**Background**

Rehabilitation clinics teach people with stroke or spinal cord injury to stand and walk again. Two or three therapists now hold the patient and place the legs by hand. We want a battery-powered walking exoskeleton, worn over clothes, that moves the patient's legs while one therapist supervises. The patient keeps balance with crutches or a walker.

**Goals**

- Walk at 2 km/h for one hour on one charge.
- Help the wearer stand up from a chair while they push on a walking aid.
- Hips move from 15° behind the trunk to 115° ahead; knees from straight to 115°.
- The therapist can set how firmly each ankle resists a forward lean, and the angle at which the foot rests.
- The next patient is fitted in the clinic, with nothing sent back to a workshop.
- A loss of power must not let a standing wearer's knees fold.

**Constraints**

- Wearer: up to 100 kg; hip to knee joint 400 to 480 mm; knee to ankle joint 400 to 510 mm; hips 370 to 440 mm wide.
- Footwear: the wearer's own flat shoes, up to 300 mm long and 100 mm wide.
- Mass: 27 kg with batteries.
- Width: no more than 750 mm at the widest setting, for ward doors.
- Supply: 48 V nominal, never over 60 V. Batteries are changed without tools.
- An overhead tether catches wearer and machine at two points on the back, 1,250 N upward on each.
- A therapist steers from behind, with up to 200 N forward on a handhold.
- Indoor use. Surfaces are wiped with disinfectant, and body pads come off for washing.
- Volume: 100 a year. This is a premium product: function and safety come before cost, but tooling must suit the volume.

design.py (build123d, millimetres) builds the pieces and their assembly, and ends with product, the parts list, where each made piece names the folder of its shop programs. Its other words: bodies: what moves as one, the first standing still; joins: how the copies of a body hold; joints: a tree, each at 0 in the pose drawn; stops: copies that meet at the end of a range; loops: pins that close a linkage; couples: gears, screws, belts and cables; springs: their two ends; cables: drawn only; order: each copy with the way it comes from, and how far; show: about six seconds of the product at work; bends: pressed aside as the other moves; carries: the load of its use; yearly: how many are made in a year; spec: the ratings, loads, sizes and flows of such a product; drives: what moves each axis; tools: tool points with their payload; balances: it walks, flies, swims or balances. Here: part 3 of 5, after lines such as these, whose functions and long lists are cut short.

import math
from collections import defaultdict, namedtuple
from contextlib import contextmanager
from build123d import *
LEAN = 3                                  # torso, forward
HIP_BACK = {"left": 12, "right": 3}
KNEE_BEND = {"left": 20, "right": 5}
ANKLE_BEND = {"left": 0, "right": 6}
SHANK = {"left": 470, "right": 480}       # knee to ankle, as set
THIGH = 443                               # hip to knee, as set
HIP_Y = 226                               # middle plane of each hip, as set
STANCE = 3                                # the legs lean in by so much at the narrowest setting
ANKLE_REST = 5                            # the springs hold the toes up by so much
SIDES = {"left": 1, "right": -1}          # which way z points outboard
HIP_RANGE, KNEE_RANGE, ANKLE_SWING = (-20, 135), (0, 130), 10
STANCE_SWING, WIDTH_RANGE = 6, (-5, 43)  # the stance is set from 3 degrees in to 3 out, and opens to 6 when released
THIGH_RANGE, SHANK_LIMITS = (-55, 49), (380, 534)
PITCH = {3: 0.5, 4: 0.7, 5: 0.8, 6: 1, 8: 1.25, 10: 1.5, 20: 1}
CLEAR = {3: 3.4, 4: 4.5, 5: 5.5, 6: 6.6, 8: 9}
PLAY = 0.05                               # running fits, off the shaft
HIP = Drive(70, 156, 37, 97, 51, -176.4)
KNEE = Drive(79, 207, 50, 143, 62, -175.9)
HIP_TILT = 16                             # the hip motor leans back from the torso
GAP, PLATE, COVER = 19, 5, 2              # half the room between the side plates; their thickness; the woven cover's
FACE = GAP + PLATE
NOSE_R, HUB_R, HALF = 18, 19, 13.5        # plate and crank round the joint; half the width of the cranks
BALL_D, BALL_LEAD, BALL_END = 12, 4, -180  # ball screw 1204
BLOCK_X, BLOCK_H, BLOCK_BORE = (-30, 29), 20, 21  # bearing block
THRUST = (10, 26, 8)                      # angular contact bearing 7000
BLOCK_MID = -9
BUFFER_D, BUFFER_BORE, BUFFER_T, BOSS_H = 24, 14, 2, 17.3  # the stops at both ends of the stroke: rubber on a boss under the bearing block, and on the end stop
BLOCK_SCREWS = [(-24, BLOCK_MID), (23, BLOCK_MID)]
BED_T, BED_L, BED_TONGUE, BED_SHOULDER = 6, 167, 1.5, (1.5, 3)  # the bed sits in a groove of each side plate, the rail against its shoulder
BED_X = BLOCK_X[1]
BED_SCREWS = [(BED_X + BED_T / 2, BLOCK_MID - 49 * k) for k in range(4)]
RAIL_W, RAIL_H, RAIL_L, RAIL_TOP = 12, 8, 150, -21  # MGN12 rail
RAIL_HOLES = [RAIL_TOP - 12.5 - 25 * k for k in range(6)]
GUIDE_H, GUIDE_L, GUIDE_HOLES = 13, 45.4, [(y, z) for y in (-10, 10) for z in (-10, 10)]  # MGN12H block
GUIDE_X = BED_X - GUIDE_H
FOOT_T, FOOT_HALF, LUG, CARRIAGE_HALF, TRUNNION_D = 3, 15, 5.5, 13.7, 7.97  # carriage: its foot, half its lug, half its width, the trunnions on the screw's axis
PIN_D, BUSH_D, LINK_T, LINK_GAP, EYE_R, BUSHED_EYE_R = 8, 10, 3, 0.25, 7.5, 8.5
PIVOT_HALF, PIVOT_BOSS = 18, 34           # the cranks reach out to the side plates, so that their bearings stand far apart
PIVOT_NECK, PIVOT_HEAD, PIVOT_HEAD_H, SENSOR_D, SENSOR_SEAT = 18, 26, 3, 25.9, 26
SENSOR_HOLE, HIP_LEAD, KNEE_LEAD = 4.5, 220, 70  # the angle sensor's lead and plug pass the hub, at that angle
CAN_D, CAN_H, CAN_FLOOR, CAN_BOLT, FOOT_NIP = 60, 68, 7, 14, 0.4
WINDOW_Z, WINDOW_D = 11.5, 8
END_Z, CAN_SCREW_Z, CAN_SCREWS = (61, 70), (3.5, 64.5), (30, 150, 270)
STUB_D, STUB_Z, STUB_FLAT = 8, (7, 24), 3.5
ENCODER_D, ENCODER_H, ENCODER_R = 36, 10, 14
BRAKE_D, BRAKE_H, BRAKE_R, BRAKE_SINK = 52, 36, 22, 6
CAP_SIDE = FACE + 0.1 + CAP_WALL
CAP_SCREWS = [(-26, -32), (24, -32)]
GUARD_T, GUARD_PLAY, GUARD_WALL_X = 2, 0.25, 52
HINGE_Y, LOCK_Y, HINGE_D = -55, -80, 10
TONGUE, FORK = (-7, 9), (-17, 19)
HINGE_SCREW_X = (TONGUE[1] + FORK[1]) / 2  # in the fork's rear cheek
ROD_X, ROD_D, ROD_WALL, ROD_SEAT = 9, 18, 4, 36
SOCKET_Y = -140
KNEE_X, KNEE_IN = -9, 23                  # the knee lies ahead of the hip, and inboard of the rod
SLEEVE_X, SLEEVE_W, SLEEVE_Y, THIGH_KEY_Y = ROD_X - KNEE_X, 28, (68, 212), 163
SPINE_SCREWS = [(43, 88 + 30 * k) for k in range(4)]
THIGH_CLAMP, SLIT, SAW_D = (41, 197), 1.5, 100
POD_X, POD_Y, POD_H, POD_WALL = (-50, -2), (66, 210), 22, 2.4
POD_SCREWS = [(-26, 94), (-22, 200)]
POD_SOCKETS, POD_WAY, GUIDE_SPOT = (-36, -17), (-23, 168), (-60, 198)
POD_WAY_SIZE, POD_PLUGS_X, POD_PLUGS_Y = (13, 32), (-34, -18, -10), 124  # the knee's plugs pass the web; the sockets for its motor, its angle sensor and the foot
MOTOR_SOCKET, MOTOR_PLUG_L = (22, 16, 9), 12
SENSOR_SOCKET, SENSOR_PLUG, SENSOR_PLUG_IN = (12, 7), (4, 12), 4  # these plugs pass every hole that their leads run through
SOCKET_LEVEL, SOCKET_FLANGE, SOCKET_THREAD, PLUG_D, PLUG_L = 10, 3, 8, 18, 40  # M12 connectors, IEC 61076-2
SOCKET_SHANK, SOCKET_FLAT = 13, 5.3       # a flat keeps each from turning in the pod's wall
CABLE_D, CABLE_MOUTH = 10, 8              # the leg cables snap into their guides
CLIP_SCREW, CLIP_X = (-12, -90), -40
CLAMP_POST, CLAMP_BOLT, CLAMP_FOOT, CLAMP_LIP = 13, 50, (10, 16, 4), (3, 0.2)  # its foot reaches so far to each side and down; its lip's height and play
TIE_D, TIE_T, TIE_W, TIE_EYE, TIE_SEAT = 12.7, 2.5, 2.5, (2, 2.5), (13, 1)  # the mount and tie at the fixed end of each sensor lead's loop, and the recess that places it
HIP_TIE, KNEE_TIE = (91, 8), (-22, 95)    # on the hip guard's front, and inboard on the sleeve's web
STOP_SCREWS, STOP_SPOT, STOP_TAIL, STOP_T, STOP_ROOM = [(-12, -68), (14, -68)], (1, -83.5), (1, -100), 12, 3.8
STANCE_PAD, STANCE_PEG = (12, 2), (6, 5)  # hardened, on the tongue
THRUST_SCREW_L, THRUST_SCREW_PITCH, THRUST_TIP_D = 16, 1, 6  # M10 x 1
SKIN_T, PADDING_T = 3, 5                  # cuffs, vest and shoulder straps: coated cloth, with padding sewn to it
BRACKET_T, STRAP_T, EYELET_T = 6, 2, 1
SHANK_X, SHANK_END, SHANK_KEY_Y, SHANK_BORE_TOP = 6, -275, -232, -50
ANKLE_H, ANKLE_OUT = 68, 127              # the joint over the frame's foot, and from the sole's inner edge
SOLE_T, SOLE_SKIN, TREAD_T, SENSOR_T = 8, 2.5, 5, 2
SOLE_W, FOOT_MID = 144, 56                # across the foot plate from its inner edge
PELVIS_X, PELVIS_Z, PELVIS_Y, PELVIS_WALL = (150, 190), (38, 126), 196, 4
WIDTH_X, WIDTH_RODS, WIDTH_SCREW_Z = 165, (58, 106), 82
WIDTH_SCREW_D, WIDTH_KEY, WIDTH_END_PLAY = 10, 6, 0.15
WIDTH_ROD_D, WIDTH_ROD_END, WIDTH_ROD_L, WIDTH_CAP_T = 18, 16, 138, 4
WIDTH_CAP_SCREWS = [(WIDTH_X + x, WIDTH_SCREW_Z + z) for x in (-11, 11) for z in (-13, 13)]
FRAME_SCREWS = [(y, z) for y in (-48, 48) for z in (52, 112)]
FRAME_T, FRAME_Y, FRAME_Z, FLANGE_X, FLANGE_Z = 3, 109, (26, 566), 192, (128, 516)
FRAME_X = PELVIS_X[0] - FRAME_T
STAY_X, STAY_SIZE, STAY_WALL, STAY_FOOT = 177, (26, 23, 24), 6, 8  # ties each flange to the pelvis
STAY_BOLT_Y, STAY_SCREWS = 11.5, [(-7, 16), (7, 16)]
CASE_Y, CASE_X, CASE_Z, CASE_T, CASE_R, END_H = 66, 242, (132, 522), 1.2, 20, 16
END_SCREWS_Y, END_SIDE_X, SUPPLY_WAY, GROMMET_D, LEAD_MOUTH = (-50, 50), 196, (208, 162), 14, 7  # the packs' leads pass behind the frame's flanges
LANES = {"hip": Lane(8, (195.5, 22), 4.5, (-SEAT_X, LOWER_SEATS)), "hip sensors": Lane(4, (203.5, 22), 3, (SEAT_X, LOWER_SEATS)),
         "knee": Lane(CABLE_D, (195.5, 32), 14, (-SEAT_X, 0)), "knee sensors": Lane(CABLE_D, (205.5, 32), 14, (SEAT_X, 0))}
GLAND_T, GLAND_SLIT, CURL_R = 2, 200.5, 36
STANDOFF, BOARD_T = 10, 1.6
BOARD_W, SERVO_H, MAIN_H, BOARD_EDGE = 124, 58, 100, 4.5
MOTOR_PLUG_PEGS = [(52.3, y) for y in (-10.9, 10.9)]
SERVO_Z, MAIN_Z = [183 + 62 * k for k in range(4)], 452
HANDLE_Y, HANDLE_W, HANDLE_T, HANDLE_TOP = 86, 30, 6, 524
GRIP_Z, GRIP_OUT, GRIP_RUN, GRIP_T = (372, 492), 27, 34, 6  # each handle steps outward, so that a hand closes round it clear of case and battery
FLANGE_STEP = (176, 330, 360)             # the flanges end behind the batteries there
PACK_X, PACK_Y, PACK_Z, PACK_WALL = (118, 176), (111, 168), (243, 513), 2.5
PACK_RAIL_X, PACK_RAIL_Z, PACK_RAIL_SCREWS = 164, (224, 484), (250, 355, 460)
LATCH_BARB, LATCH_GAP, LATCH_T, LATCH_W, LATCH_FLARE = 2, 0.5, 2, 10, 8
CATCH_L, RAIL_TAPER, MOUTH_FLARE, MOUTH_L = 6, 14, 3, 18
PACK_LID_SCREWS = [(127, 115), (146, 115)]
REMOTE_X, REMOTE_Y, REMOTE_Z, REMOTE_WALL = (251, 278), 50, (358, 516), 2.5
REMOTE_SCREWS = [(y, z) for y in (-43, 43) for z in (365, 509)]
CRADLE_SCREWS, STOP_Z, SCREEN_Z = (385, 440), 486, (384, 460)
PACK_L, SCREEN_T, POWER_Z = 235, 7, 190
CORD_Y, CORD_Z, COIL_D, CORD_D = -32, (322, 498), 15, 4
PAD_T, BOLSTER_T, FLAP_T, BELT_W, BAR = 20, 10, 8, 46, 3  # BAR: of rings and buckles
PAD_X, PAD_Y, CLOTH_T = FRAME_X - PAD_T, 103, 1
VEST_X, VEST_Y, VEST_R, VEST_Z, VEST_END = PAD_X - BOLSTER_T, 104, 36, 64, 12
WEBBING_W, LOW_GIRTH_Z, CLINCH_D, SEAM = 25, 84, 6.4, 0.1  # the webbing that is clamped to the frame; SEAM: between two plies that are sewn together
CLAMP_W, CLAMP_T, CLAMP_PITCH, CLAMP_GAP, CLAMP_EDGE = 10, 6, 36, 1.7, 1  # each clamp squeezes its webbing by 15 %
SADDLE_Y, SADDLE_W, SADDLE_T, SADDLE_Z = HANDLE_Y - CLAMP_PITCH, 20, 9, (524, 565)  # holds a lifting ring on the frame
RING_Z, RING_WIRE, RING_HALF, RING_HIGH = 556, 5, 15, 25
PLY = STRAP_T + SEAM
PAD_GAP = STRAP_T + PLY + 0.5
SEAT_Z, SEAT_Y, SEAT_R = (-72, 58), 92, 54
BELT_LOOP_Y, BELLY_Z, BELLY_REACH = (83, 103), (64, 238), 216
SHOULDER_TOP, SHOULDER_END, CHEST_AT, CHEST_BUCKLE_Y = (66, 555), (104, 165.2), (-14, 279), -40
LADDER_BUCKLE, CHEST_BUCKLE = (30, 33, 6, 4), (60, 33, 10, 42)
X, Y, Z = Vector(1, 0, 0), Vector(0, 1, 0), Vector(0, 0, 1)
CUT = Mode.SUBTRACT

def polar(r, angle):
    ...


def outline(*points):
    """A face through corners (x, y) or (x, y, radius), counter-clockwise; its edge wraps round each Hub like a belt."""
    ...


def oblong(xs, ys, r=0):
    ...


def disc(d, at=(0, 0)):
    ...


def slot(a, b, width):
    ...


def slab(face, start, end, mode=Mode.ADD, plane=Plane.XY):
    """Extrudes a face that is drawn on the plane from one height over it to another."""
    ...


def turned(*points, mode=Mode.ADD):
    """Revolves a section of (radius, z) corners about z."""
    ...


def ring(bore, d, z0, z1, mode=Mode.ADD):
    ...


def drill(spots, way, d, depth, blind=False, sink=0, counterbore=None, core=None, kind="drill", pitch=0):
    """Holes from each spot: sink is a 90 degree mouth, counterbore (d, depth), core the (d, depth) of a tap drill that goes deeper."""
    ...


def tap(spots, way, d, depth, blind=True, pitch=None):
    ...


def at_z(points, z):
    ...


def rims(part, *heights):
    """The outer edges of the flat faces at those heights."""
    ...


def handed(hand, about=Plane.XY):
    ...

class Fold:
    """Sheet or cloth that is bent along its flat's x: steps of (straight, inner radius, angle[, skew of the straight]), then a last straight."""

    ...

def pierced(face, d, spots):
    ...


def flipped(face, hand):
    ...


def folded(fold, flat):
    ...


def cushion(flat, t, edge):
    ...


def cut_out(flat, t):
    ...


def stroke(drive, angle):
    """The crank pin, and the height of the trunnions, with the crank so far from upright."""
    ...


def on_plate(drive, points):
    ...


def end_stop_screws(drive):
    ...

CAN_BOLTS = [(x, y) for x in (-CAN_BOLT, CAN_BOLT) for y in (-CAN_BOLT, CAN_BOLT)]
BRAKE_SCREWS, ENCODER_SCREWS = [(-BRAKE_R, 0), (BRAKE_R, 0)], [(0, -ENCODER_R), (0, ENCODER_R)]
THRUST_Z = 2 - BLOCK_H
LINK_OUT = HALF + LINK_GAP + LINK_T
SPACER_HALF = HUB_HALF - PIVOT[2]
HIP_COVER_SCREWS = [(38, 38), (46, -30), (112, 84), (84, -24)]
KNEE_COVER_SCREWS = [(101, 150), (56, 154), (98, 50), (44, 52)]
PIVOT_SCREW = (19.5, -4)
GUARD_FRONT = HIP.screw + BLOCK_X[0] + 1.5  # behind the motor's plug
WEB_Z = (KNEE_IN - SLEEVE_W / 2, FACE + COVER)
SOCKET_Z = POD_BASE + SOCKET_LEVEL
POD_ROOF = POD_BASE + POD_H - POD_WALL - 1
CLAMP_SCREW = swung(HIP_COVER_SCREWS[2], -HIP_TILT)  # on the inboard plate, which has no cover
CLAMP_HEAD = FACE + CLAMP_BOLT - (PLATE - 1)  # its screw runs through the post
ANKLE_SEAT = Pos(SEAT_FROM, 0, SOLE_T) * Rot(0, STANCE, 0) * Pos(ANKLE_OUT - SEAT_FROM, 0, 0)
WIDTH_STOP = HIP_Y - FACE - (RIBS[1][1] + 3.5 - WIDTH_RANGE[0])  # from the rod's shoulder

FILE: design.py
# ---------------------------------------------------------------- backpack

FRAME = Fold(FRAME_T, [(FLANGE_X - FRAME_X - 2 * FRAME_T, FRAME_T, 90), (2 * FRAME_Y - 4 * FRAME_T, FRAME_T, 90)], FLANGE_X - FRAME_X - 2 * FRAME_T, brake=True)
HANDLE_BENDS = [(30, 12, 82), (8, 36, 98), (HANDLE_TOP - 264, 20, 90)]
HANDLE_BOW = Fold(HANDLE_T, HANDLE_BENDS, 0, brake=True)
HANDLE = Fold(HANDLE_T, [*HANDLE_BENDS, (HANDLE_BOW.spot(3, HANDLE_BOW.length).position.Z - 12 - HANDLE_T, 12, -90)], 14 + CLAMP_PITCH, brake=True)
HANDLE_HOLES = [(0, 7), (0, 20), (4, HANDLE.length - 7 - CLAMP_PITCH), (4, HANDLE.length - 7)]  # on which straight, how far along


def handle_place(y):
    return Plane((PELVIS_X[0], y, HANDLE_TOP), x_dir=Z, z_dir=X).location


HANDLE_SCREWS = [(way * HANDLE_Y, (handle_place(0) * HANDLE.spot(k, x)).position.Z) for way in (-1, 1) for k, x in HANDLE_HOLES]
GIRTH_Z = (LOW_GIRTH_Z, HANDLE_SCREWS[2][1] - CLAMP_PITCH / 2)  # the upper girths' clamps share the handles' screws
CLINCH_NUTS = [(way * HANDLE_Y, LOW_GIRTH_Z + up * CLAMP_PITCH / 2) for way in (-1, 1) for up in (-1, 1)]
SADDLE_SCREWS_Z = [z for _, z in HANDLE_SCREWS[:2]]  # the top anchor's clamp spans from the saddle's upper screw to the handle's
END_SCREWS_Z = (CASE_Z[0] + END_H / 2, CASE_Z[1] - END_H / 2)


def board_holes(height):
    return [(x * (BOARD_W / 2 - BOARD_EDGE), y * (height / 2 - BOARD_EDGE)) for x in (-1, 1) for y in (-1, 1)]


STANDOFFS = [(y, middle + z) for middle, height in [*[(z, SERVO_H) for z in SERVO_Z], (MAIN_Z, MAIN_H)] for y, z in board_holes(height)]


def back_frame_flat():
    mid, half, end, (edge, low, high) = FRAME.length / 2, FRAME_Y - 2 * FRAME_T - 2, FRAME.length, FLANGE_STEP
    narrow = mid - FLANGE_X + edge
    side = [(70, FRAME_Z[0], 10), (half, 62, 20), (half, FLANGE_Z[0], 1.5), (mid, FLANGE_Z[0], 8), (mid, low, 20), (narrow, high, 20), (narrow, FLANGE_Z[1], 8), (half, FLANGE_Z[1], 1.5), (half, FRAME_Z[1] - 6, 6)]
    face = outline(*[(mid + y, z, r) for y, z, r in side], *[(mid - y, z, r) for y, z, r in side[::-1]])
    for d, spots in ((CLEAR[6], FRAME_SCREWS), (CLEAR[5], HANDLE_SCREWS + [(way * SADDLE_Y, z) for way in (-1, 1) for z in SADDLE_SCREWS_Z]), (4.2, STANDOFFS), (CLINCH_D, CLINCH_NUTS), (CLEAR[3], [(y, z) for y in END_SCREWS_Y for z in END_SCREWS_Z])):
        face = pierced(face, d, [(mid + y, z) for y, z in spots])
    for d, spots in ((CLEAR[3], [(PACK_RAIL_X, z) for z in PACK_RAIL_SCREWS]), (CLEAR[5], [(STAY_X + x, PELVIS_Z[1] + z) for x, z in STAY_SCREWS])):
        face = pierced(face, d, [(u, z) for x, z in spots for u in (FLANGE_X - x, end - FLANGE_X + x)])
    return face.cut(oblong((mid - 34, mid + 34), (SEAT_Z[1] + 2, PELVIS_Z[1] - 8), 12)).faces()[0]  # a window for lightness where the pelvis backs it


def make_back_frame():
    return folded(FRAME, back_frame_flat())


def make_frame_stay():
    wide, deep, high = STAY_SIZE
    with BuildPart() as p:
        slab(outline((-wide / 2, 0), (wide / 2, 0), (wide / 2, deep, 5), (-wide / 2, deep, 5)), 0, STAY_FOOT)
        slab(oblong((-wide / 2, wide / 2), (0, STAY_WALL)), 0, high)
        drill([(0, STAY_BOLT_Y, 0)], Z, CLEAR[6], STAY_FOOT)
        tap([(x, 0, z) for x, z in STAY_SCREWS], Y, 5, STAY_WALL, blind=False)
    return p.part


def make_ring_saddle():
    """The frame closes its groove round the ring's bar, which lies along x; z from the frame to the rear."""
    half, groove = SADDLE_W / 2, RING_WIRE + 0.2
    with BuildPart() as p:
        slab(oblong((-half, half), [z - RING_Z for z in SADDLE_Z], 1), 0, SADDLE_T)
        slab(oblong((-half, half), (-groove / 2, groove / 2)), 0, groove, CUT)
        tap([(0, z - RING_Z, 0) for z in SADDLE_SCREWS_Z], Z, 5, SADDLE_T, blind=False)
    return p.part


def make_lifting_ring():
    path = outline((-RING_HALF, 0, 4), (RING_HALF, 0, 4), (RING_HALF, RING_HIGH, RING_HALF - 1), (-RING_HALF, RING_HIGH, RING_HALF - 1)).outer_wire()
    with BuildPart() as p:
        sweep(Plane(path @ 0, z_dir=path % 0).location * disc(RING_WIRE), path)
    return p.part


def make_strap_clamp():
    """A bridge that stands on the frame at y = 0; its screws clamp metal on metal."""
    end, foot = CLAMP_PITCH / 2 + 5.5, WEBBING_W / 2 + 2
    with BuildPart() as p:
        slab(outline((-end, 0), (-foot, 0), (CLAMP_GAP - foot, CLAMP_GAP, 3.2), (foot - CLAMP_GAP, CLAMP_GAP, 3.2), (foot, 0), (end, 0), (end, CLAMP_T, 2), (-end, CLAMP_T, 2)), -CLAMP_W / 2, CLAMP_W / 2)
        chamfer(rims(p, CLAMP_W / 2, -CLAMP_W / 2), CLAMP_EDGE)
        drill([(way * CLAMP_PITCH / 2, CLAMP_T, 0) for way in (-1, 1)], -Y, CLEAR[5], CLAMP_T)
    return p.part


GRIP_FLAT = [HANDLE.end(1) + (handle_place(0) * HANDLE.spot(2, HANDLE.end(1))).position.Z - z for z in GRIP_Z[::-1]]  # where the grip begins and ends in the flat


def handle_flat(hand):
    (a, b), half = GRIP_FLAT, HANDLE_W / 2
    middle = [(0, 0, 4), (a - GRIP_RUN - 3, 0, 6), (a - 3, GRIP_OUT, 6), (b + 3, GRIP_OUT, 6), (b + 2 * GRIP_RUN, 0, 20), (HANDLE.length, 0, 4)]
    return flipped(outline(*[(x, y - half, r) for x, y, r in middle], *[(x, y + half, r) for x, y, r in middle[::-1]]), hand)


def make_handle(hand):
    with BuildPart() as p:
        add(folded(HANDLE, handle_flat(hand)))
        for k, x in HANDLE_HOLES:
            tap([HANDLE.spot(k, x).position], Plane(HANDLE.places[k]).z_dir, 5, HANDLE_T, blind=False)
    return p.part


def make_grip_scale():
    half = (GRIP_Z[1] - GRIP_Z[0]) / 2
    return cushion(oblong((-half, half), (-HANDLE_W / 2, HANDLE_W / 2), 6), GRIP_T, 5)


CASE_SIDE = CASE_X - PELVIS_X[0] - CASE_R - CASE_T - 0.3
CASE = Fold(CASE_T, [(CASE_SIDE, CASE_R, 90), (2 * (CASE_Y - CASE_R - CASE_T), CASE_R, 90)], CASE_SIDE)


def case_flat():
    end, mid = CASE.length, CASE.length / 2
    both = lambda x, z: [(x - PELVIS_X[0] - 0.3, z), (end - x + PELVIS_X[0] + 0.3, z)]
    face = pierced(oblong((0, end), CASE_Z, 1), CLEAR[3], [s for z in END_SCREWS_Z for s in both(END_SIDE_X, z)] + [(mid, z) for z in CRADLE_SCREWS])
    face = pierced(pierced(face, GROMMET_D, both(*SUPPLY_WAY)), 8, [(mid - CORD_Y, CORD_Z[0])])
    vents = [slot((u - 14, z), (u + 14, z), 4) for z in [*range(240, 300, 10), *range(440, 500, 10)] for u, _ in both(192, z)]
    mouths = [slot(edge, hole, LEAD_MOUTH) for edge, hole in zip(both(PELVIS_X[0], SUPPLY_WAY[1]), both(*SUPPLY_WAY))]  # the case lifts off the supply leads
    return pierced(face.cut(*vents, *mouths).faces()[0], 12.2, [(mid, POWER_Z)])


def make_case():
    return folded(CASE, case_flat())


def make_case_end(cables):
    x0, x1, y = PELVIS_X[0], CASE_X - CASE_T - 0.1, CASE_Y - CASE_T
    shape = lambda wall: outline((x0 + wall, wall - y), (x1 - wall, wall - y, CASE_R - wall), (x1 - wall, y - wall, CASE_R - wall), (x0 + wall, y - wall))
    with BuildPart() as p:
        slab(shape(0), 0, END_H)
        slab(shape(2.5), 3, END_H, CUT)
        for way, screw in zip((-1, 1), END_SCREWS_Y):
            slab(oblong((x0, x0 + 11), (screw - 5, screw + 5)), 0, END_H)
            slab(oblong((END_SIDE_X - 5, END_SIDE_X + 5), (way * y, way * (y - 11))), 0, END_H)
            drill([(x0, screw, END_H / 2)], X, 2.3, 11)
            drill([(END_SIDE_X, way * y, END_H / 2)], Y * -way, 2.3, 11)
        for x in [] if cables else range(172, 228, 9):
            slab(slot((x, -36), (x, 36), 3), 0, 3, CUT)
        if cables:
            slab(oblong((186, 218), (-40, 40), 5), 0, 3, CUT)
    return p.part


def gland_flat():
    """Its holes open into one slit, whose lips let the plugs through."""
    (front, y), (rear, _) = LANES["knee"].gland, LANES["knee sensors"].gland
    face = oblong((182, 222), (-44, 44), 5).cut(slot((GLAND_SLIT, -y), (GLAND_SLIT, y), 3), *[slot((front, way * y), (rear, way * y), CABLE_D) for way in (-1, 1)]).faces()[0]
    for d, (x, y), _, _ in (LANES["hip"], LANES["hip sensors"]):
        face = pierced(face, d, [(x, -y), (x, y)])
    return face


def make_gland():
    return cut_out(gland_flat(), GLAND_T)


def board_face(height):
    return pierced(oblong((-BOARD_W / 2, BOARD_W / 2), (-height / 2, height / 2), 2), 3.2, board_holes(height))


def make_servo_board():
    return cut_out(pierced(board_face(SERVO_H), 3, MOTOR_PLUG_PEGS), BOARD_T)


def make_main_board():
    return cut_out(board_face(MAIN_H), BOARD_T)


def make_power_switch():
    with BuildPart() as p:
        ring(0, 12, -22, 0)
        ring(0, 15, 0, 2)
        ring(0, 9, 2, 3.5)
    return p.part


RAIL_NECK, RAIL_HEAD, RAIL_STEP, RAIL_HIGH = 7, 13, 4.5, 7.5  # the battery's T guide


def make_battery_rail():
    """Its top is pointed to find the pack's slot; the latch passes clear of its face and rises only over the catch at its foot."""
    low, top = PACK_RAIL_Z
    pointed = lambda half, end: outline((-half, 0), (half, 0), (half, top - low - RAIL_TAPER, 20), (end, top - low, 1), (-end, top - low, 1), (-half, top - low - RAIL_TAPER, 20))
    with BuildPart() as p:
        slab(pointed(RAIL_NECK / 2, 1.5), 0, RAIL_STEP)
        slab(pointed(RAIL_HEAD / 2, 3), RAIL_STEP, RAIL_HIGH)
        slab(oblong((-RAIL_HEAD / 2, RAIL_HEAD / 2), (0, CATCH_L)), RAIL_HIGH, RAIL_HIGH + LATCH_BARB)
        tap([(0, z - low, 0) for z in PACK_RAIL_SCREWS], Z, 3, RAIL_HIGH, blind=False)
    return p.part


PACK_ROOM = ((PACK_X[0] + PACK_WALL, PACK_X[1] - PACK_WALL), (FRAME_Y + RAIL_HIGH + 2.6, PACK_Y[1] - PACK_WALL))
PACK_SOCKET = (152, 140)


def rail_way():
    """The T slot, with a flared mouth."""
    for width, near, flare in ((RAIL_NECK, FRAME_Y, 0), (RAIL_HEAD, FRAME_Y + RAIL_STEP - 0.25, 1.25)):
        half, far = width / 2 + 0.25, FRAME_Y + RAIL_HIGH + 0.25
        section = lambda z, share: Pos(PACK_RAIL_X, 0, z) * oblong((-half - share * MOUTH_FLARE, half + share * MOUTH_FLARE), (near - share * flare, far + share * flare))
        loft([section(PACK_Z[0], 1), section(PACK_Z[0] + MOUTH_L, 0), section(PACK_RAIL_Z[1], 0)], ruled=True, mode=CUT)


def make_battery_case(hand):
    z0, z1 = PACK_Z[0] + 3, PACK_Z[1]
    with BuildPart() as p:
        slab(oblong(PACK_X, PACK_Y, 5), z0, z1)
        fillet(rims(p, z1), 3)
        slab(oblong(*PACK_ROOM, 2.5), z0, z1 - PACK_WALL, CUT)
        rail_way()
        drill(at_z(PACK_LID_SCREWS, z0), Z, 2.3, 10)
        handed(hand, Plane.XZ)
    return p.part


def make_battery_lid(hand):
    """Its tongue latches under the guide's catch; a finger behind the flared tab pulls it outward, as far as the bridge between the two ribs that the pack is set down on."""
    z0, face, end = PACK_Z[0], FRAME_Y + RAIL_HIGH + LATCH_BARB, PACK_RAIL_Z[0] - LATCH_GAP
    back, tab, guard = face + LATCH_T, end - 17, LATCH_W / 2 + 3.5
    with BuildPart() as p:
        slab(oblong(PACK_X, PACK_Y, 5), z0, z0 + 3)
        slab(oblong(*[(a + 0.25, b - 0.25) for a, b in PACK_ROOM], 2.5), z0 + 3, z0 + 6)
        slab(oblong(*[(a + 2.25, b - 2.25) for a, b in PACK_ROOM], 1), z0 + 3, z0 + 6, CUT)
        rail_way()
        tongue = outline((face, z0), (face, end), (face - LATCH_BARB, end), (face - LATCH_BARB, end - 1), (face, end - 7), (face + LATCH_FLARE, tab), (back + LATCH_FLARE, tab + 1), (back, end - 6), (back, z0))
        slab(tongue, PACK_RAIL_X - LATCH_W / 2, PACK_RAIL_X + LATCH_W / 2, plane=Plane.YZ)
        slab(oblong((back + 3, back + 6), (end - 1, z0)), PACK_RAIL_X - guard, PACK_RAIL_X + guard, plane=Plane.YZ)
        for x in (PACK_RAIL_X - guard - PACK_WALL, PACK_RAIL_X + guard):
            slab(outline((back, z0), (back, tab - 3, 2), (back + 13, tab - 3, 2), (back + 13, z0)), x, x + PACK_WALL, plane=Plane.YZ)
        slab(oblong((PACK_SOCKET[0] - 8, PACK_SOCKET[0] + 8), (PACK_SOCKET[1] - 4.2, PACK_SOCKET[1] + 4.2)), z0, z0 + 3, CUT)
        drill(at_z(PACK_LID_SCREWS, z0), Z, CLEAR[3], 3)
        handed(hand, Plane.XZ)
    return p.part


def make_box(x, y, z, r=2):
    """A bought unit by its outer sizes."""
    with BuildPart() as p:
        slab(oblong((-x / 2, x / 2), (-y / 2, y / 2), r), 0, z)
    return p.part


def remote_face(inset):
    return oblong((inset - REMOTE_Y, REMOTE_Y - inset), (REMOTE_Z[0] + inset, REMOTE_Z[1] - inset), 10 - inset)


def make_controller_shell():
    x0, x1 = REMOTE_X[0] + 3, REMOTE_X[1]
    with BuildPart() as p:
        slab(remote_face(0), x0, x1, plane=Plane.YZ)
        fillet(p.faces().sort_by(Axis.X)[-1].edges(), 3)
        slab(remote_face(REMOTE_WALL), x0, x1 - REMOTE_WALL, CUT, Plane.YZ)
        for spot in REMOTE_SCREWS:
            slab(disc(9, spot), x0, x1 - 2, plane=Plane.YZ)
        drill([(x0, y, z) for y, z in REMOTE_SCREWS], X, 2.3, 12)
        slab(oblong((-34, 34), (SCREEN_Z[0] + 4, SCREEN_Z[1] - 4), 2), x0, x1, CUT, Plane.YZ)
        drill([(x1, 0, STOP_Z)], -X, 16.2, 4)
        drill([(x1, CORD_Y, CORD_Z[1])], -X, 8, 4)
    return p.part


def make_controller_back():
    with BuildPart() as p:
        slab(remote_face(0), REMOTE_X[0], REMOTE_X[0] + 3, plane=Plane.YZ)
        drill([(REMOTE_X[0], y, z) for y, z in REMOTE_SCREWS], X, CLEAR[3], 3)
    return p.part


def make_stop_button():
    with BuildPart() as p:
        turned((0, -20), (8, -20), (8, 0), (10, 0), (10, 3), (6, 3), (6, 5), (12, 5), (12, 11, 4), (0, 11))
    return p.part


def make_cradle():
    (x0, x1), floor = REMOTE_X, REMOTE_Z[0]
    with BuildPart() as p:
        slab(oblong((-30, 30), (floor - 3, CRADLE_SCREWS[1] + 14), 6), CASE_X, x0 - 0.3, plane=Plane.YZ)
        slab(oblong((CASE_X + 2, x1 + 3), (-REMOTE_Y - 3, REMOTE_Y + 3), 4), floor - 3, floor + 28)
        slab(oblong((x0 - 3, x1 + 0.4), (-REMOTE_Y - 0.4, REMOTE_Y + 0.4), 1), floor, floor + 28, CUT)
        slab(oblong((-30, 30), (floor - 3, floor + 40)), CASE_X, x0 - 0.3, plane=Plane.YZ)
        drill([(CASE_X, 0, z) for z in CRADLE_SCREWS], X, 2.3, x0 - CASE_X)
    return p.part


def make_coiled_cord():
    x, (low, high) = REMOTE_X[1], CORD_Z
    spine = Edge.make_spline([Vector(px, 0, pz) for px, pz in [(x + 26, high - 20), (x + 53, 430), (x + 62, 378), (x + 46, 332), (x + 14, low - 6), (CASE_X + 24, low - 1)]])
    turns, r = round(spine.length / (CORD_D + 1.2)), (COIL_D - CORD_D) / 2
    coil = [spine @ u + (Y * math.sin(a) + (spine % u).cross(Y) * math.cos(a)) * r for u, a in [(k / turns / 6, k * math.pi / 3) for k in range(6 * turns)]]
    way = [Vector(x + 2, 0, high), Vector(x + 12, 0, high - 3), *coil, Vector(CASE_X + 13, 0, low), Vector(CASE_X + 4, 0, low)]
    headings = [X, *[(b - a).normalized() for a, b in zip(way, way[2:])], -X]
    path = Wire([Edge.make_spline(way[k:k + 4], [headings[k], headings[k + 3]]) for k in range(0, len(way) - 3, 3)])
    with BuildPart() as p:
        sweep(Plane(path @ 0, z_dir=X).location * disc(CORD_D), path)
        for wall, z in ((x, high), (CASE_X, low)):
            slab(disc(11, (0, z)), wall, wall + 5, plane=Plane.YZ)
            slab(disc(8, (0, z)), wall - 6, wall, plane=Plane.YZ)
    return p.part


# ---------------------------------------------------------------- harness

VEST = Fold(SKIN_T, [(VEST_END, VEST_R - SKIN_T, 90), (2 * VEST_Y, VEST_R - SKIN_T, 90)], VEST_END)
VEST_LINING = VEST.layer(PADDING_T)
VEST_SIDE, VEST_EDGE = VEST_Y + VEST_R, VEST_X - VEST_R - VEST_END
LAYER = STRAP_T + 0.5                     # from one layer of folded webbing to the next
LOOP_OVER = 30
LOOP_RUN = (3 * STRAP_T * polar(1, LOOP_OVER)[0] - LAYER) / polar(1, LOOP_OVER)[1]


def doubled(*runs):
    """Steps of a Fold: after each run the webbing turns back in a loop, the first time round a bar, and lies on itself."""
    return [step for k, run in enumerate(runs) for way in [(-1) ** (k + 1)] for step in ((run, STRAP_T, way * (180 + LOOP_OVER)), (LOOP_RUN, STRAP_T, -way * LOOP_OVER))]


LOOP_HALF, LOOP_DROP = CLAMP_W / 2 - CLAMP_EDGE, 45
LOOP_SLOPE = (CLAMP_T - PLY - 3 * STRAP_T * (1 - polar(1, LOOP_DROP)[0])) / polar(1, LOOP_DROP)[1]
LOOP_REACH = CLAMP_W / 2 + 3 * STRAP_T * polar(1, LOOP_DROP)[1] + polar(LOOP_SLOPE, LOOP_DROP)[0]  # from the clamp's middle to where the plies meet


def looped(tail, steps, doubled_bends):
    """Steps of a Fold for a closed loop round a clamp. The strap runs from the clamp's middle by the steps; its tail lies on it through so many bends, and is bar-tacked to it all along."""
    (first, r, angle), *others = steps
    runs = [first - LOOP_REACH, *[straight for straight, _, _ in others[:doubled_bends - 1]], tail][::-1]
    back = [(run, radius - PLY, -turn) for run, (_, radius, turn) in zip(runs, steps[:doubled_bends][::-1])]
    over = [(runs[-1], STRAP_T, -LOOP_DROP), (LOOP_SLOPE, STRAP_T, LOOP_DROP), (CLAMP_W / 2 + LOOP_HALF, (CLAMP_T - STRAP_T) / 2, 180)]
    return [*back, *over, (LOOP_HALF + first, r, angle), *others]


def from_clamp(fold, k):
    """Where the strap lies, seen from the middle of its clamp; its k-th straight is the one on the frame."""
    return fold.spot(k, fold.end(k - 1) + LOOP_HALF).inverse()


# The harness is drawn pulled up on an empty frame, with what is spare folded back. Let out, the belts go round 1100, the chest strap spans 370 and each shoulder strap is 730 long
BELT_R, BELT_SIDE = 19, VEST_SIDE + STRAP_T
BELT_X, BELT_HALF, BELT_CORNER = VEST_EDGE - BELT_R, BELT_SIDE - BELT_R, (VEST_END + 1, BELT_R, 90)
BELT = Fold(STRAP_T, [BELT_CORNER, *doubled(BELT_HALF + BELT_LOOP_Y[0], 186, 168)], 140)
LOOP_STRAP = Fold(STRAP_T, [BELT_CORNER, *doubled(BELT_HALF - BELT_LOOP_Y[1])], 10)
BELLY_FLAP = Fold(SKIN_T, [(VEST_END, BELT_R - STRAP_T - SKIN_T, 90)], BELLY_REACH)
SEAT = Fold(FLAP_T, [(14, SEAT_R, 90), (2 * SEAT_Y, SEAT_R, 90)], 14)
SEAT_FACING = SEAT.layer(STRAP_T)
SHOULDER_BENDS = [(16, 19, 48, -28), (121, 170, -39, 39), (38, 32, -63, 88)]
SHOULDER_BUCKLE = (1, 84, 17, 8)          # on which straight, where in the flat, how turned
BELT_TAB = Fold(STRAP_T, [(110, 2, 70), (3, 2.5, -140), (3, 2, 70)], 8)  # hook tape, which takes on the belt's loop face; its hump holds the D-ring
GIRTH_R = STRAP_T + PLY                   # round the pad's edge, then on a tangent to the vest's corner
GIRTH_SPAN = FRAME_X - STRAP_T - GIRTH_R - (VEST_X - VEST_R)
GIRTH_SLANT = math.degrees(math.asin((VEST_R - GIRTH_R) / GIRTH_SPAN))
GIRTH = Fold(STRAP_T, looped(36, [(VEST_Y - HANDLE_Y, GIRTH_R, 90 - GIRTH_SLANT), (polar(GIRTH_SPAN, GIRTH_SLANT)[0], VEST_R, GIRTH_SLANT)], 1), VEST_END)
GIRTH_AT = Plane((FRAME_X, -HANDLE_Y, 0), x_dir=-Y, z_dir=-X).location
ANCHOR_SEWN, ANCHOR_R = 20, 3             # from the upper girth, round the shoulder strap's end and through its ladder buckle
ANCHOR_AT = GIRTH_AT * from_clamp(GIRTH, 4) * GIRTH.spot(5, GIRTH.end(4) + 3) * Pos(0, 0, -STRAP_T)
ANCHOR_OUT = Fold(STRAP_T, [(ANCHOR_SEWN, ANCHOR_R, GIRTH_SLANT - 90)], 0)
ANCHOR_KNEE = (ANCHOR_AT * ANCHOR_OUT.spot(1, ANCHOR_OUT.length)).position
ANCHOR = Fold(STRAP_T, [*ANCHOR_OUT.steps, (SHOULDER_END[1] + ANCHOR_KNEE.Y - ANCHOR_R, ANCHOR_R, 90), *doubled(ANCHOR_KNEE.X - ANCHOR_R - STRAP_T - SHOULDER_END[0], 72, 62)], 52)
PAD_LOW, PAD_TOP = SEAT_Z[1] + 0.5, FRAME_Z[1] - 3
TOP_ANCHOR = Fold(STRAP_T, looped(26, [(PAD_TOP + 0.6 - STRAP_T - SADDLE_SCREWS_Z[1], GIRTH_R, 90), (PAD_T - STRAP_T - PLY - 2 * STRAP_T, GIRTH_R, 90)], 2), 26)
CHEST_HALF, CHEST_END, CHEST_BAR = 85, (26, 20, 28), (CHEST_BUCKLE[0] - BAR) / 2
CHEST = Fold(STRAP_T, [CHEST_END, *doubled(CHEST_HALF - CHEST_BUCKLE_Y - CHEST_BAR, 78)], 58)
BUCKLE_STRAP = Fold(STRAP_T, [CHEST_END, *doubled(CHEST_HALF + CHEST_BUCKLE_Y - CHEST_BAR)], 7)


def back_pad_flat(inset=CLOTH_T):
    side = [(PAD_Y - inset, PAD_LOW + inset, 12 - inset), (PAD_Y - inset, 460, 200), (PAD_Y - 8 - inset, PAD_TOP - inset, 14 - inset)]
    return outline(*side, *[(-y, z, r) for y, z, r in side[::-1]])


def back_foam_flat():  # notched for the clamps and their webbing
    along, across = CLAMP_PITCH / 2 + 7, CLAMP_W / 2 + 5
    sides = [oblong((way * (HANDLE_Y - across), way * 2 * PAD_Y), (z - along, z + along), 3) for way in (-1, 1) for z in GIRTH_Z]
    tops = [oblong((way * (HANDLE_Y - CLAMP_PITCH / 2 - along), way * 2 * PAD_Y), (SADDLE_SCREWS_Z[1] - across, SADDLE_SCREWS_Z[1] + across), 3) for way in (-1, 1)]
    return back_pad_flat().cut(*sides, *tops).faces()[0]


def make_back_pad():
    return cut_out(back_foam_flat(), PAD_T - CLOTH_T)


def back_pad_form(inset):
    return cushion(back_pad_flat(inset), PAD_T - PAD_GAP - inset, 6 - inset)


def bolster_flat():
    return outline((14, 70, 10), (100, 70, 10), (100, 440, 120), (76, 505, 20), (30, 505, 20), (14, 440, 120))


def make_bolster():
    return cut_out(bolster_flat(), BOLSTER_T)


def vest_flat(layer):
    mid, bend = layer.length / 2, layer.end(0)
    edge = [(0, VEST_Z, 8), (0, 320, 10), (bend - 20, 400, 100), (bend + 14, 474, 12), (bend + 44, 450, 30), (mid - 36, 300, 30)]
    return outline(*edge[::-1], *[(layer.length - x, z, r) for x, z, r in edge])


def make_vest(layer):
    return folded(layer, vest_flat(layer))


def belly_flap_flat():
    half = (BELLY_Z[1] - BELLY_Z[0]) / 2
    return outline((0, -half, 4), (BELLY_FLAP.length, -half, 30), (BELLY_FLAP.length, half, 30), (0, half, 4))


def make_belly_flap():
    return folded(BELLY_FLAP, belly_flap_flat())


def seat_flap_flat(layer):
    return oblong((0, layer.length), SEAT_Z, 12)


def make_seat_flap(layer):
    return folded(layer, seat_flap_flat(layer))


def shoulder_fold(skin, hand):
    padding = Fold(PADDING_T, [(straight, r, angle, hand * skew) for straight, r, angle, skew in SHOULDER_BENDS], 0)
    return padding.layer(SKIN_T) if skin else padding


def shoulder_flat(skin, hand):
    corners = [(-10, -26, 4), (90, -13, 200), (318, 1, 100), (392, 130, 100), (390, 184, 12), (340, 184, 12), (332, 148, 60), (281, 63, 40), (88, 51, 200), (-6, 26, 4)]
    return flipped(outline(*[shoulder_fold(False, 1).onto(shoulder_fold(skin, 1), corner) for corner in corners]), hand)


def make_shoulder_strap(skin, hand):
    return folded(shoulder_fold(skin, hand), shoulder_flat(skin, hand))


def webbing_flat(length, width):
    return oblong((-length / 2, length / 2), (-width / 2, width / 2), 1)


def make_webbing(length, width, t=STRAP_T):
    return cut_out(webbing_flat(length, width), t)


# ---------------------------------------------------------------- where the copies stand, in the order of assembly

places, bodies, joins, steps = defaultdict(list), defaultdict(list, torso=[]), [], [[]]
joints, stops, loops, couples, drives, springs, bends, cables = [], [], [], [], [], [], [], []
SCREW_NAMES = {"ISO4762": "Cap screw M", "ISO7380": "Button screw M", "ISO10642": "Countersunk screw M", "TAPPING": "Tapping screw "}


def point(frame, *xyz):
    return [round(v, 4) for v in (frame * Pos(*xyz)).position]


def toward(frame, way):
    return [round(v, 6) for v in (frame * Pos(way)).position - frame.position]


def facing(frame, spot, way):
    return frame * Plane(spot, z_dir=way).location


def copy(name, at, body):
    places[name].append(at)
    bodies[body].append(f"{name}-{len(places[name])}")
    return bodies[body][-1]

def step(copies, way=None, travel=60):
    steps[-1].append({"put": copies, **({"from": way, "travel": travel} if way else {})})


def put(name, at, body, way=None, travel=60, **held):
    """One copy in a step of its own; way is in the copy's own axes, and each further word names a join to another copy."""
    new = copy(name, at, body)
    step([new], way and toward(at, way), travel)
    joins.extend([new, other, how] for how, other in held.items())
    return new


def put_band(name, at, body, **held):
    """Webbing that is sewn at one end and threaded through a buckle or a ring."""
    new = copy(name, at, body)
    steps[-1].append({"put": [new], "in_place": "threaded"})
    joins.extend([new, other, how] for how, other in held.items())
    return new


def put_unit(parts, at, way, travel=60):
    """The fixed and the moving part of a bought unit, each a (name, body)."""
    new = [copy(name, at, body) for name, body in parts]
    step(new, toward(at, way), travel)
    return new


def screws(standard, d, length, frame, spots, out, body):
    # Every machine screw, set screw and nut goes in with medium threadlocker, which the joins leave out
    new = [copy(f"{SCREW_NAMES[standard]}{d}x{length}", facing(frame, spot, out), body) for spot in spots]
    step(new, toward(frame, out), length + 3)
    return new


@contextmanager
def group(name, way, travel=60):
    """What is put inside is built aside, and then comes in as one."""
    steps.append([])
    yield
    inner = steps.pop()
    steps[-1].append({"group": name, "steps": inner})
    step(["@" + name], way, travel)


def joint(name, kind, on, moves, frame, axis, **more):
    joints.append({"name": name, "type": kind, "on": on, "moves": moves, "at": point(frame, 0, 0, 0), "axis": toward(frame, axis), **more})


def stop(name, ends, *between):
    stops.extend({"joint": name, "at": end, "between": list(between)} for end in ends)


def leg_frames(side, hip_z):
    out = SIDES[side]
    hip = Pos(0, 0, hip_z) * Rot(0, -LEAN, 0) * Pos(0, -out * HIP_Y, 0) * Rot(90, 0, 0)
    crank = hip * Rot(0, 0, HIP_BACK[side])
    thigh = crank * Pos(0, HINGE_Y) * Rot(out * STANCE, 0, 0) * Pos(0, -HINGE_Y)
    knee = thigh * Pos(KNEE_X, -THIGH, -out * KNEE_IN)
    shank = knee * Rot(0, 0, KNEE_BEND[side])
    ankle = shank * Pos(SHANK_X, -SHANK[side])
    box = ankle * Rot(0, 0, -ANKLE_BEND[side])
    foot = box * Rot(0, 0, -ANKLE_REST)
    sole = foot * Plane((0, -ANKLE_H, 0), x_dir=Z * out, z_dir=Y).location * ANKLE_SEAT.inverse()
    return namedtuple("Leg", "hip crank thigh knee shank ankle box foot sole")(hip, crank, thigh, knee, shank, ankle, box, foot, sole)


HIP_Z = -(leg_frames("right", 0).sole * Pos(FOOT_MID, 0, -TREAD_T)).position.Z + 0.05
TORSO = Pos(0, 0, HIP_Z) * Rot(0, -LEAN, 0)
LEGS = {side: leg_frames(side, HIP_Z) for side in SIDES}
UPRIGHT = Rot(-90, 0, 0)  # a round piece's z along the side view's y


def put_motor_socket(at, body, holder, way):
    """Bonded to its holder; the plug latches into it from that side."""
    put("Motor socket", at, body, Z, 15, glue=holder)
    put("Motor plug", at * Pos(0, way * (MOTOR_SOCKET[1] + MOTOR_PLUG_L) / 2), body, Y * way, 8)


def put_sensor_socket(at, body, holder):
    put("Sensor socket", at, body, Z, 15, glue=holder)
    for way in (-1, 1):
        put("Sensor plug", facing(at, (way * (SENSOR_SOCKET[0] / 2 - SENSOR_PLUG_IN), 0, SENSOR_SOCKET[1] / 2), X * way), body, Z, 5)


def put_drive(name, drive, frame, angle, ends, housing, crank_name, crank_at, crank_body, lead):
    """Motor, ball screw, carriage, links, crank and stops of one joint, with the crank so far from upright; its sensor's lead leaves at the angle lead."""
    rotor, slide, link, kind = f"{name} rotor", f"{name} carriage", f"{name} links", name.split()[1].title()
    pin, height = stroke(drive, angle)
    top = frame * Pos(drive.screw, drive.top)
    axis, car = top * UPRIGHT, frame * Pos(drive.screw, height)
    put("Rail bed", top, housing)
    put("Guide rail", top, housing, -X, 20)
    screws("ISO4762", 3, 8, top, [(BED_X - RAIL_H + 4.5, y, 0) for y in RAIL_HOLES], -X, housing)
    put("Guide block", car, slide, -Y, 170)
    carriage = put("Carriage", car, slide, -X, 20)
    screws("ISO10642", 3, 6, car, [(GUIDE_X - FOOT_T, y, z) for y, z in GUIDE_HOLES], -X, slide)
    screw, nut = copy("Ball screw", axis, rotor), copy("Ball nut", car * UPRIGHT, slide)
    step([screw, nut], toward(top, -Y), 210)
    with group(f"{name} bearing block", toward(axis, Z), 70):
        block = put("Bearing block", axis, housing)
        upper = put("Stop buffer", axis * Pos(0, 0, -BLOCK_H - BOSS_H - BUFFER_T), housing, -Z, 10, glue=block)
    screws("ISO10642", 5, 12, top, [(BED_X + BED_T, BLOCK_MID, 0)], X, housing)
    for k in range(2):
        outer, inner = put_unit([("Screw bearing outer", housing), ("Screw bearing inner", rotor)], axis * Pos(0, 0, THRUST_Z + k * THRUST[2]), Z, 45)
        joins.extend([[outer, block, "press"], [inner, screw, "press"]])
    put("Screw spacer", axis * Pos(0, 0, -2), rotor, Z, 30)
    put("Locknut", axis * Pos(0, 0, 1), rotor, Z, 30)
    put("Motor foot", axis, housing, Z, 30)
    screws("ISO4762", 4, 12, axis, at_z(CAN_BOLTS, CAN_FLOOR), Z, housing)
    put("Stub key", axis, rotor, X, 8)
    if drive is HIP:
        put_motor_socket(top * Plane((BLOCK_X[0], BLOCK_MID, 0), x_dir=-Z, z_dir=-X).location, housing, block, 1)
    with group(f"{name} rotor", toward(axis, Z), 70):
        shaft = put(f"{kind} rotor shaft", axis, rotor)
        magnets = put("Motor rotor", axis, rotor, Z, 95, glue=shaft)
    put("Rotor set screw", facing(axis, (-STUB_FLAT - 5, 0, WINDOW_Z), -X), rotor, Z, 12)
    with group(f"{name} stator", toward(axis, Z), 125):
        can = put("Motor can", axis, housing)
        stator = put("Motor stator", axis, housing, Z, 60, glue=can)
        put("Lead bush", facing(axis, (0.5 - CAN_D / 2, 0, WINDOW_Z), X), housing, -Z, 10, press=can)
    with group(f"{name} motor end", toward(axis, Z), 50):
        end = put("Motor end", axis, housing)
        outer, inner = put_unit([("Tail bearing outer", housing), ("Tail bearing inner", rotor)], axis * Pos(0, 0, END_Z[0]), -Z, 10)
        joins.extend([[outer, end, "press"], [inner, shaft, "press"]])
    for turn in CAN_SCREWS:
        screws("ISO7380", 3, 8, axis * Rot(0, 0, turn), [(CAN_D / 2, 0, z) for z in CAN_SCREW_Z], X, housing)
    back = axis * Pos(0, 0, END_Z[1])
    if drive is KNEE:
        joins.append([put_unit([("Brake", housing), ("Brake hub", rotor)], back, Z, 50)[1], shaft, "glue"])
        screws("ISO4762", 3, 35, back, at_z(BRAKE_SCREWS, BRAKE_H - BRAKE_SINK), Z, housing)
        back = back * Pos(0, 0, BRAKE_H)
    joins.append([put_unit([("Encoder", housing), ("Encoder hub", rotor)], back, Z, 15)[1], shaft, "glue"])
    screws("ISO4762", 3, 16, back, at_z(ENCODER_SCREWS, ENCODER_H), Z, housing)
    with group(f"{name} end stop", toward(axis, -Z), 8):
        end_stop = put("End stop", axis * Pos(0, 0, drive.low), housing)
        lower = put("Stop buffer", axis * Pos(0, 0, drive.low), housing, Z, 10, glue=end_stop)
    if drive is HIP:
        put("Hip guard", frame, housing, Z, 45)

    eye = frame * Pos(*pin) * Rot(0, 0, math.degrees(math.atan2(height - pin[1], drive.screw - pin[0])))
    clip = Pos(0, 0, -LINK_OUT - 0.78)
    for way, z in ((1, HALF + LINK_GAP), (-1, -LINK_OUT)):
        with group(f"{name} link {len(places[f'{kind} link']) + 1}", toward(frame, Z * way), 10):
            bar = put(f"{kind} link", eye * Pos(0, 0, z), link)
            put("Eye bush", eye * Pos(drive.link, 0, z), link, Z, 10, press=bar)
        put("E-clip", car * Rot(90 + 90 * way, 0, 0) * clip, slide, -X, 12)
    with group(f"{name} crank", toward(frame, Vector(-1, -1, 0).normalized()), 60):
        crank = put(crank_name, crank_at, crank_body)
        put("Link bush", frame * Pos(*pin), crank_body, Z, 30, press=crank)
        sleeve = put("Sensor sleeve", crank_at * Rot(0, 0, lead), crank_body, Z, 30, glue=crank)
        sensor, magnet = put_unit([("Angle sensor", crank_body), ("Angle sensor ring", housing)], frame, Z, 30)
        joins.append([sensor, sleeve, "glue"])
        for way in (-1, 1):
            joins.append([put_unit([("Joint bearing outer", crank_body), ("Joint bearing inner", housing)], facing(frame, (0, 0, way * SPACER_HALF), Z * way), Z, 15)[0], crank, "press"])
    put("Link pin", eye, link, Z, 40)
    put("E-clip", eye * clip, link, -X, 12)
    stop(name, ends[:1], upper, carriage)
    stop(name, ends[1:], lower, nut)

    joint(f"{name} carriage", "slide", housing, slide, car, Y)
    joint(f"{name} links", "hinge", slide, link, car, Z)
    joint(f"{name} rotor", "hinge", housing, rotor, axis, Z)
    loops.append({"between": [link, crank_body], "at": point(eye, 0, 0, 0), "axis": toward(frame, Z)})
    couples.append({"follows": f"{name} rotor", "drive": f"{name} carriage", "ratio": -360 / BALL_LEAD, "between": [screw, nut], "unit": True})
    # The cranks give these torques from 5 to 135 degrees at the hip and from 0 to 110 at the knee; at the far ends 22 and 65 Nm, and 37 and 106
    # From 115 degrees of hip flexion on, the controller lowers the peak evenly, to 80 Nm at 135, to spare the rail
    drives.append({"joint": name, "by": [stator, magnets], "rated": 42, "peak": 115, "speed": 180, "brake": drive is KNEE})
    return crank, magnet


def put_plate(kind, drive, frame, way, housing):
    name = f"{kind} plate {'A' if way > 0 else 'B'}"
    with group(f"{name} {len(places[name]) + 1}", toward(frame, Z * way), 30):
        plate = put(name, frame, housing)
        put("Thrust ring", facing(frame, (0, 0, way * PIVOT_HALF), Z * way), housing, -Z, 10, glue=plate)
    screws("ISO10642", 5, 12, frame, at_z(on_plate(drive, BLOCK_SCREWS), way * FACE), Z * way, housing)
    screws("ISO10642", 3, 10, frame, at_z(on_plate(drive, BED_SCREWS), way * FACE), Z * way, housing)
    screws("ISO10642", 4, 12, frame, at_z(end_stop_screws(drive), way * FACE), Z * way, housing)
    return plate


def close_drive(kind, drive, frame, out, housing, inner_plate, magnet, cover_screws):
    """The joint's pin, the woven cover on the outboard plate, and both halves of the ribbed cap."""
    pivot = facing(frame, (0, 0, 0), Z * out)
    put("Joint pin", pivot, housing, -Z, 50, press=inner_plate, glue=magnet)  # the sensor's ring is bonded to it with retaining compound
    put("Joint shim", pivot * Pos(0, 0, FACE), housing, Z, 10)
    put("Joint cap", pivot, housing, Z, 20)
    screws("ISO10642", 6, 16, pivot, [(0, 0, FACE + PIVOT_HEAD_H)], Z, housing)
    put(f"{kind} cover", frame * Pos(0, 0, FACE if out > 0 else -FACE - COVER), housing, Z * out, 15)
    screws("ISO7380", 3, 6, frame, at_z(cover_screws, out * (FACE + COVER)), Z * out, housing)
    top = frame * Pos(drive.screw, drive.top)
    for way in (1, -1):
        put(f"{kind} cap {'A' if way > 0 else 'B'}", top, housing, Z * way, 40)
        screws("ISO7380", 3, 6, top, at_z(CAP_SCREWS, way * CAP_SIDE), Z * way, housing)


def put_hip(side, pelvis):
    out, leg, housing, turning = SIDES[side], LEGS[side], f"{side} hip housing", f"{side} width screw"
    frame, outward, ends = leg.hip * Rot(0, 0, -HIP_TILT), Z * out, [a + HIP_BACK[side] for a in HIP_RANGE]
    with group(f"{side} hip", toward(frame, outward), 150):
        _, magnet = put_drive(f"{side} hip", HIP, frame, HIP.start - HIP_RANGE[0] - HIP_BACK[side], ends, housing, "Hip crank", leg.crank, f"{side} hip crank", HIP_LEAD)
        guard = next(c for c in bodies[housing] if c.startswith("Hip guard"))
        put("Lead tie", frame * Plane((GUARD_FRONT - GUARD_T / 2, HIP_TIE[0], out * HIP_TIE[1]), x_dir=Y, z_dir=-X).location, housing, Z, 10, glue=guard)
        plate = put_plate("Hip", HIP, frame, -out, housing)
        put("Hip block", frame, housing, outward, 45)
        put_plate("Hip", HIP, frame, out, housing)
        for z in WIDTH_RODS:
            put("Width rod", leg.hip * Plane((WIDTH_X, z, -out * FACE), x_dir=X, z_dir=outward).location, housing, -Z, 55)
        screw_at = facing(leg.hip, (WIDTH_X, WIDTH_SCREW_Z, 0), outward)
        screw = put("Width screw", screw_at, turning, Z, 130)
        put("Width cap", leg.hip * Pos(0, 0, FACE if out > 0 else -FACE - WIDTH_CAP_T), housing, outward, 15)
        screws("ISO7380", 5, 12, leg.hip, [(WIDTH_X, z, out * (FACE + WIDTH_CAP_T)) for z in WIDTH_RODS], outward, housing)
        screws("ISO7380", 3, 8, leg.hip, at_z(WIDTH_CAP_SCREWS, out * (FACE + WIDTH_CAP_T)), outward, housing)
        close_drive("Hip", HIP, frame, out, housing, plate, magnet, HIP_COVER_SCREWS)
        put(f"{side.title()} cable clamp", leg.hip, housing, -outward, 15)
        screws("ISO4762", 3, CLAMP_BOLT, leg.hip, at_z([CLAMP_SCREW], -out * CLAMP_HEAD), -outward, housing)
    lock = put("Width lock", facing(leg.hip, (WIDTH_X + WIDTH_SCREW_D / 2 + 12, WIDTH_SCREW_Z, 0), X), housing, Z, 20)
    limit = screws("ISO4762", 4, 5, leg.hip, [(WIDTH_X + (WIDTH_ROD_D - PLAY) / 2, z, -out * (FACE + WIDTH_STOP)) for z in WIDTH_RODS], X, housing)
    joint(f"{side} width", "slide", "torso", housing, leg.hip * Pos(WIDTH_X, WIDTH_RODS[1]), outward, range=list(WIDTH_RANGE))
    joint(f"{side} width screw", "hinge", housing, turning, screw_at, Z, range=[v * 360 / PITCH[10] for v in WIDTH_RANGE], holds_by=[lock, screw])
    couples.append({"follows": f"{side} width", "drive": f"{side} width screw", "ratio": PITCH[10] / 360, "between": [pelvis, screw]})
    stop(f"{side} width", WIDTH_RANGE, limit[1], pelvis)
    joint(f"{side} hip", "hinge", housing, f"{side} hip crank", leg.hip, -Z, range=ends)


def put_rod(name, frame, spot, way, holder, body, screw_y):
    rod = put(name, frame * Plane(spot, x_dir=Y * way, z_dir=-X).location, body, X, ROD_SEAT + 5, glue=holder)
    put("Dog-point screw", facing(frame, (spot[0] - ROD_D / 2 - 6, screw_y, 0), -X), body, Z, 12)
    return rod


def put_telescope(name, frame, x, z, key_y, clamp, clamp_z, out, sleeve, rod, on, moves, body, travel):
    key = put("Dog-point screw", facing(frame, (x + ROD_D / 2 + 6, key_y, z), X), body, Z, 12)
    screws("ISO4762", 6, 20, frame, [(*clamp, z + out * clamp_z)], Z * out, body)
    joint(name, "slide", on, moves, frame * Pos(x, key_y, z), -Y, range=list(travel), holds_by=[sleeve, rod], after={f"{name.split()[0]} hip": 45})  # set with the foot off the floor
    stop(name, travel, key, rod)


def stance_tip(lean):
    """How far from the fitting's face the stance screw's tip meets the pad."""
    arms = [HINGE_Y - STOP_SPOT[1] + way * THRUST_TIP_D / 2 for way in (-1, 1)]
    return (HALF + STANCE_PAD[1]) / math.cos(math.radians(lean)) + max(arm * math.tan(math.radians(lean)) for arm in arms) - HALF


STANCE_TURNS = [(tip - stance_tip(STANCE)) * 360 / THRUST_SCREW_PITCH for tip in (stance_tip(STANCE - STANCE_SWING), STOP_T + 5)]


def put_thigh_and_knee(side):
    out, leg, Side = SIDES[side], LEGS[side], side.title()
    thigh, housing, shank, outward = f"{side} thigh", f"{side} knee housing", f"{side} shank", Z * SIDES[side]
    tongue, crank, setting, locking = f"{side} hip crank", bodies[f"{side} hip crank"][0], f"{side} stance screw", f"{side} stance nut"
    with group(f"{side} thigh", toward(leg.crank, -Y), 60):
        fitting = put("Thigh fitting", leg.thigh, thigh)
        rod = put_rod("Thigh rod", leg.thigh, (ROD_X, SOCKET_Y + ROD_SEAT, 0), -1, fitting, thigh, SOCKET_Y + ROD_SEAT / 2)
    put("Hinge pin", facing(leg.crank, (FORK[0], HINGE_Y, 0), X), thigh, -Z, 40, press=fitting)
    put("Hinge set screw", leg.thigh * Pos(HINGE_SCREW_X, HINGE_Y, HINGE_D / 2 + 8), thigh, Z, 12)
    washer = put("Lock washer", facing(leg.crank, (FORK[0], LOCK_Y, 0), -X), tongue, Z, 10)
    lock, = screws("ISO4762", 8, 25, leg.crank, [(FORK[0] - 1.6, LOCK_Y, 0)], -X, tongue)
    pad = put("Stance pad", facing(leg.crank, (*STOP_SPOT, out * HALF), outward), tongue, Z, 10, glue=crank)
    bridge = leg.thigh * Pos(STOP_SPOT[0], 0) * Rot(0, 90 - 90 * out, 0) * Pos(-STOP_SPOT[0], 0, HALF)
    block = put("Stance stop", bridge, thigh, Z, 15)
    screws("ISO7380", 4, 20, bridge, at_z(STOP_SCREWS, STOP_T), Z, thigh)
    screws("ISO10642", 5, 20, bridge, [(*STOP_TAIL, STOP_T)], Z, thigh)
    at = bridge * Pos(*STOP_SPOT, stance_tip(STANCE) + 0.02)
    screw = put("Stance screw", at, setting, Z, 12)
    nut = put("Locknut", bridge * Pos(*STOP_SPOT, STOP_T), locking, Z, 10)
    # The lock screw holds the hanging leg; the standing load goes through the stance screw as well, a second holder
    joint(f"{side} abduction", "hinge", tongue, thigh, leg.crank * Pos(0, HINGE_Y), X * -out, range=[0, STANCE + STANCE_SWING], holds_by=[washer, fitting], after={f"{side} hip": 30, setting: 360})
    stop(f"{side} abduction", [0], pad, block)
    stop(f"{side} abduction", [STANCE + STANCE_SWING], lock, fitting)
    joint(setting, "screw", thigh, setting, at, Z, range=STANCE_TURNS, pitch=THRUST_SCREW_PITCH, comes_out=True, holds_by=[screw, block], after={f"{side} hip": 30, f"{side} abduction": STANCE_SWING, locking: -STANCE_TURNS[0]})
    stop(setting, STANCE_TURNS[:1], screw, pad)
    joint(locking, "screw", setting, locking, at, Z, range=[0, 8 * 360 / THRUST_SCREW_PITCH], pitch=THRUST_SCREW_PITCH, comes_out=True, holds_by=[nut, block])
    stop(locking, [0], nut, block)

    frame, ends = leg.knee * Rot(0, 180, 0), [a - KNEE_BEND[side] for a in KNEE_RANGE]
    with group(f"{side} knee", toward(leg.knee, -Y), 130):
        link, magnet = put_drive(f"{side} knee", KNEE, frame, KNEE.start + KNEE_BEND[side], ends, housing, "Shank link", leg.shank, shank, KNEE_LEAD)
        plate = put_plate("Knee", KNEE, frame, out, housing)
        sleeve = put(f"{Side} thigh sleeve", leg.knee, housing, outward, 60)
        put("Lead tie", leg.knee * Plane((*KNEE_TIE, out * (WEB_Z[0] + TIE_SEAT[1])), x_dir=Y, z_dir=-outward).location, housing, Z, 10, glue=sleeve)
        put_plate("Knee", KNEE, frame, -out, housing)
        for way in (-1, 1):
            screws("ISO10642", 4, 12, frame, at_z(SPINE_SCREWS, way * FACE), Z * way, housing)
        close_drive("Knee", KNEE, frame, -out, housing, plate, magnet, KNEE_COVER_SCREWS)
        screws("ISO4762", 3, 6, frame, [(*PIVOT_SCREW, out * FACE)], Z * out, housing)
        with group(f"{side} knee pod", toward(leg.knee, outward), 20):
            pod = put(f"{Side} knee pod", leg.knee, housing)
            for name, x in zip(("Leg power socket", "Leg signal socket"), POD_SOCKETS):
                at = leg.knee * Plane((x, POD_Y[0], out * SOCKET_Z), x_dir=X, z_dir=Y).location
                put(name, at, housing, -Z, 20)
                put("Socket nut", at * Pos(0, 0, POD_WALL + 1), housing, Z, SOCKET_SHANK - POD_WALL)
            roof = lambda x, along: leg.knee * Plane((x, POD_PLUGS_Y, out * POD_ROOF), x_dir=along, z_dir=-outward).location
            put_motor_socket(roof(POD_PLUGS_X[0], X * -out), housing, pod, 1)  # the knee's leads are plugged in as the pod is closed
            for x in POD_PLUGS_X[1:]:
                put_sensor_socket(roof(x, Y), housing, pod)
        screws("ISO4762", 3, 10, leg.knee, at_z(POD_SCREWS, out * (WEB_Z[1] + 4)), outward, housing)
        for name, x in zip(("Leg power plug", "Leg signal plug"), POD_SOCKETS):
            put(name, facing(leg.knee, (x, POD_Y[0] - SOCKET_FLANGE, out * SOCKET_Z), -Y), housing, Z, 12)
    put_telescope(f"{side} thigh length", leg.knee, SLEEVE_X, out * KNEE_IN, THIGH_KEY_Y, THIGH_CLAMP, 7, out, sleeve, rod, thigh, housing, housing, THIGH_RANGE)
    joint(f"{side} knee", "hinge", housing, shank, leg.knee, Z, range=ends, after={f"{side} {above}": 0 for above in ("hip", "abduction", "thigh length")})  # the joints above it stand still
    put("Cable clip", leg.thigh * Pos(0, CLIP_SCREW[1]) * Rot(90 + 90 * out, 0, 0), thigh, Z, 15)
    screws("ISO7380", 3, 8, leg.thigh, at_z([CLIP_SCREW], -out * (HALF + 3)), -outward, thigh)
    return link
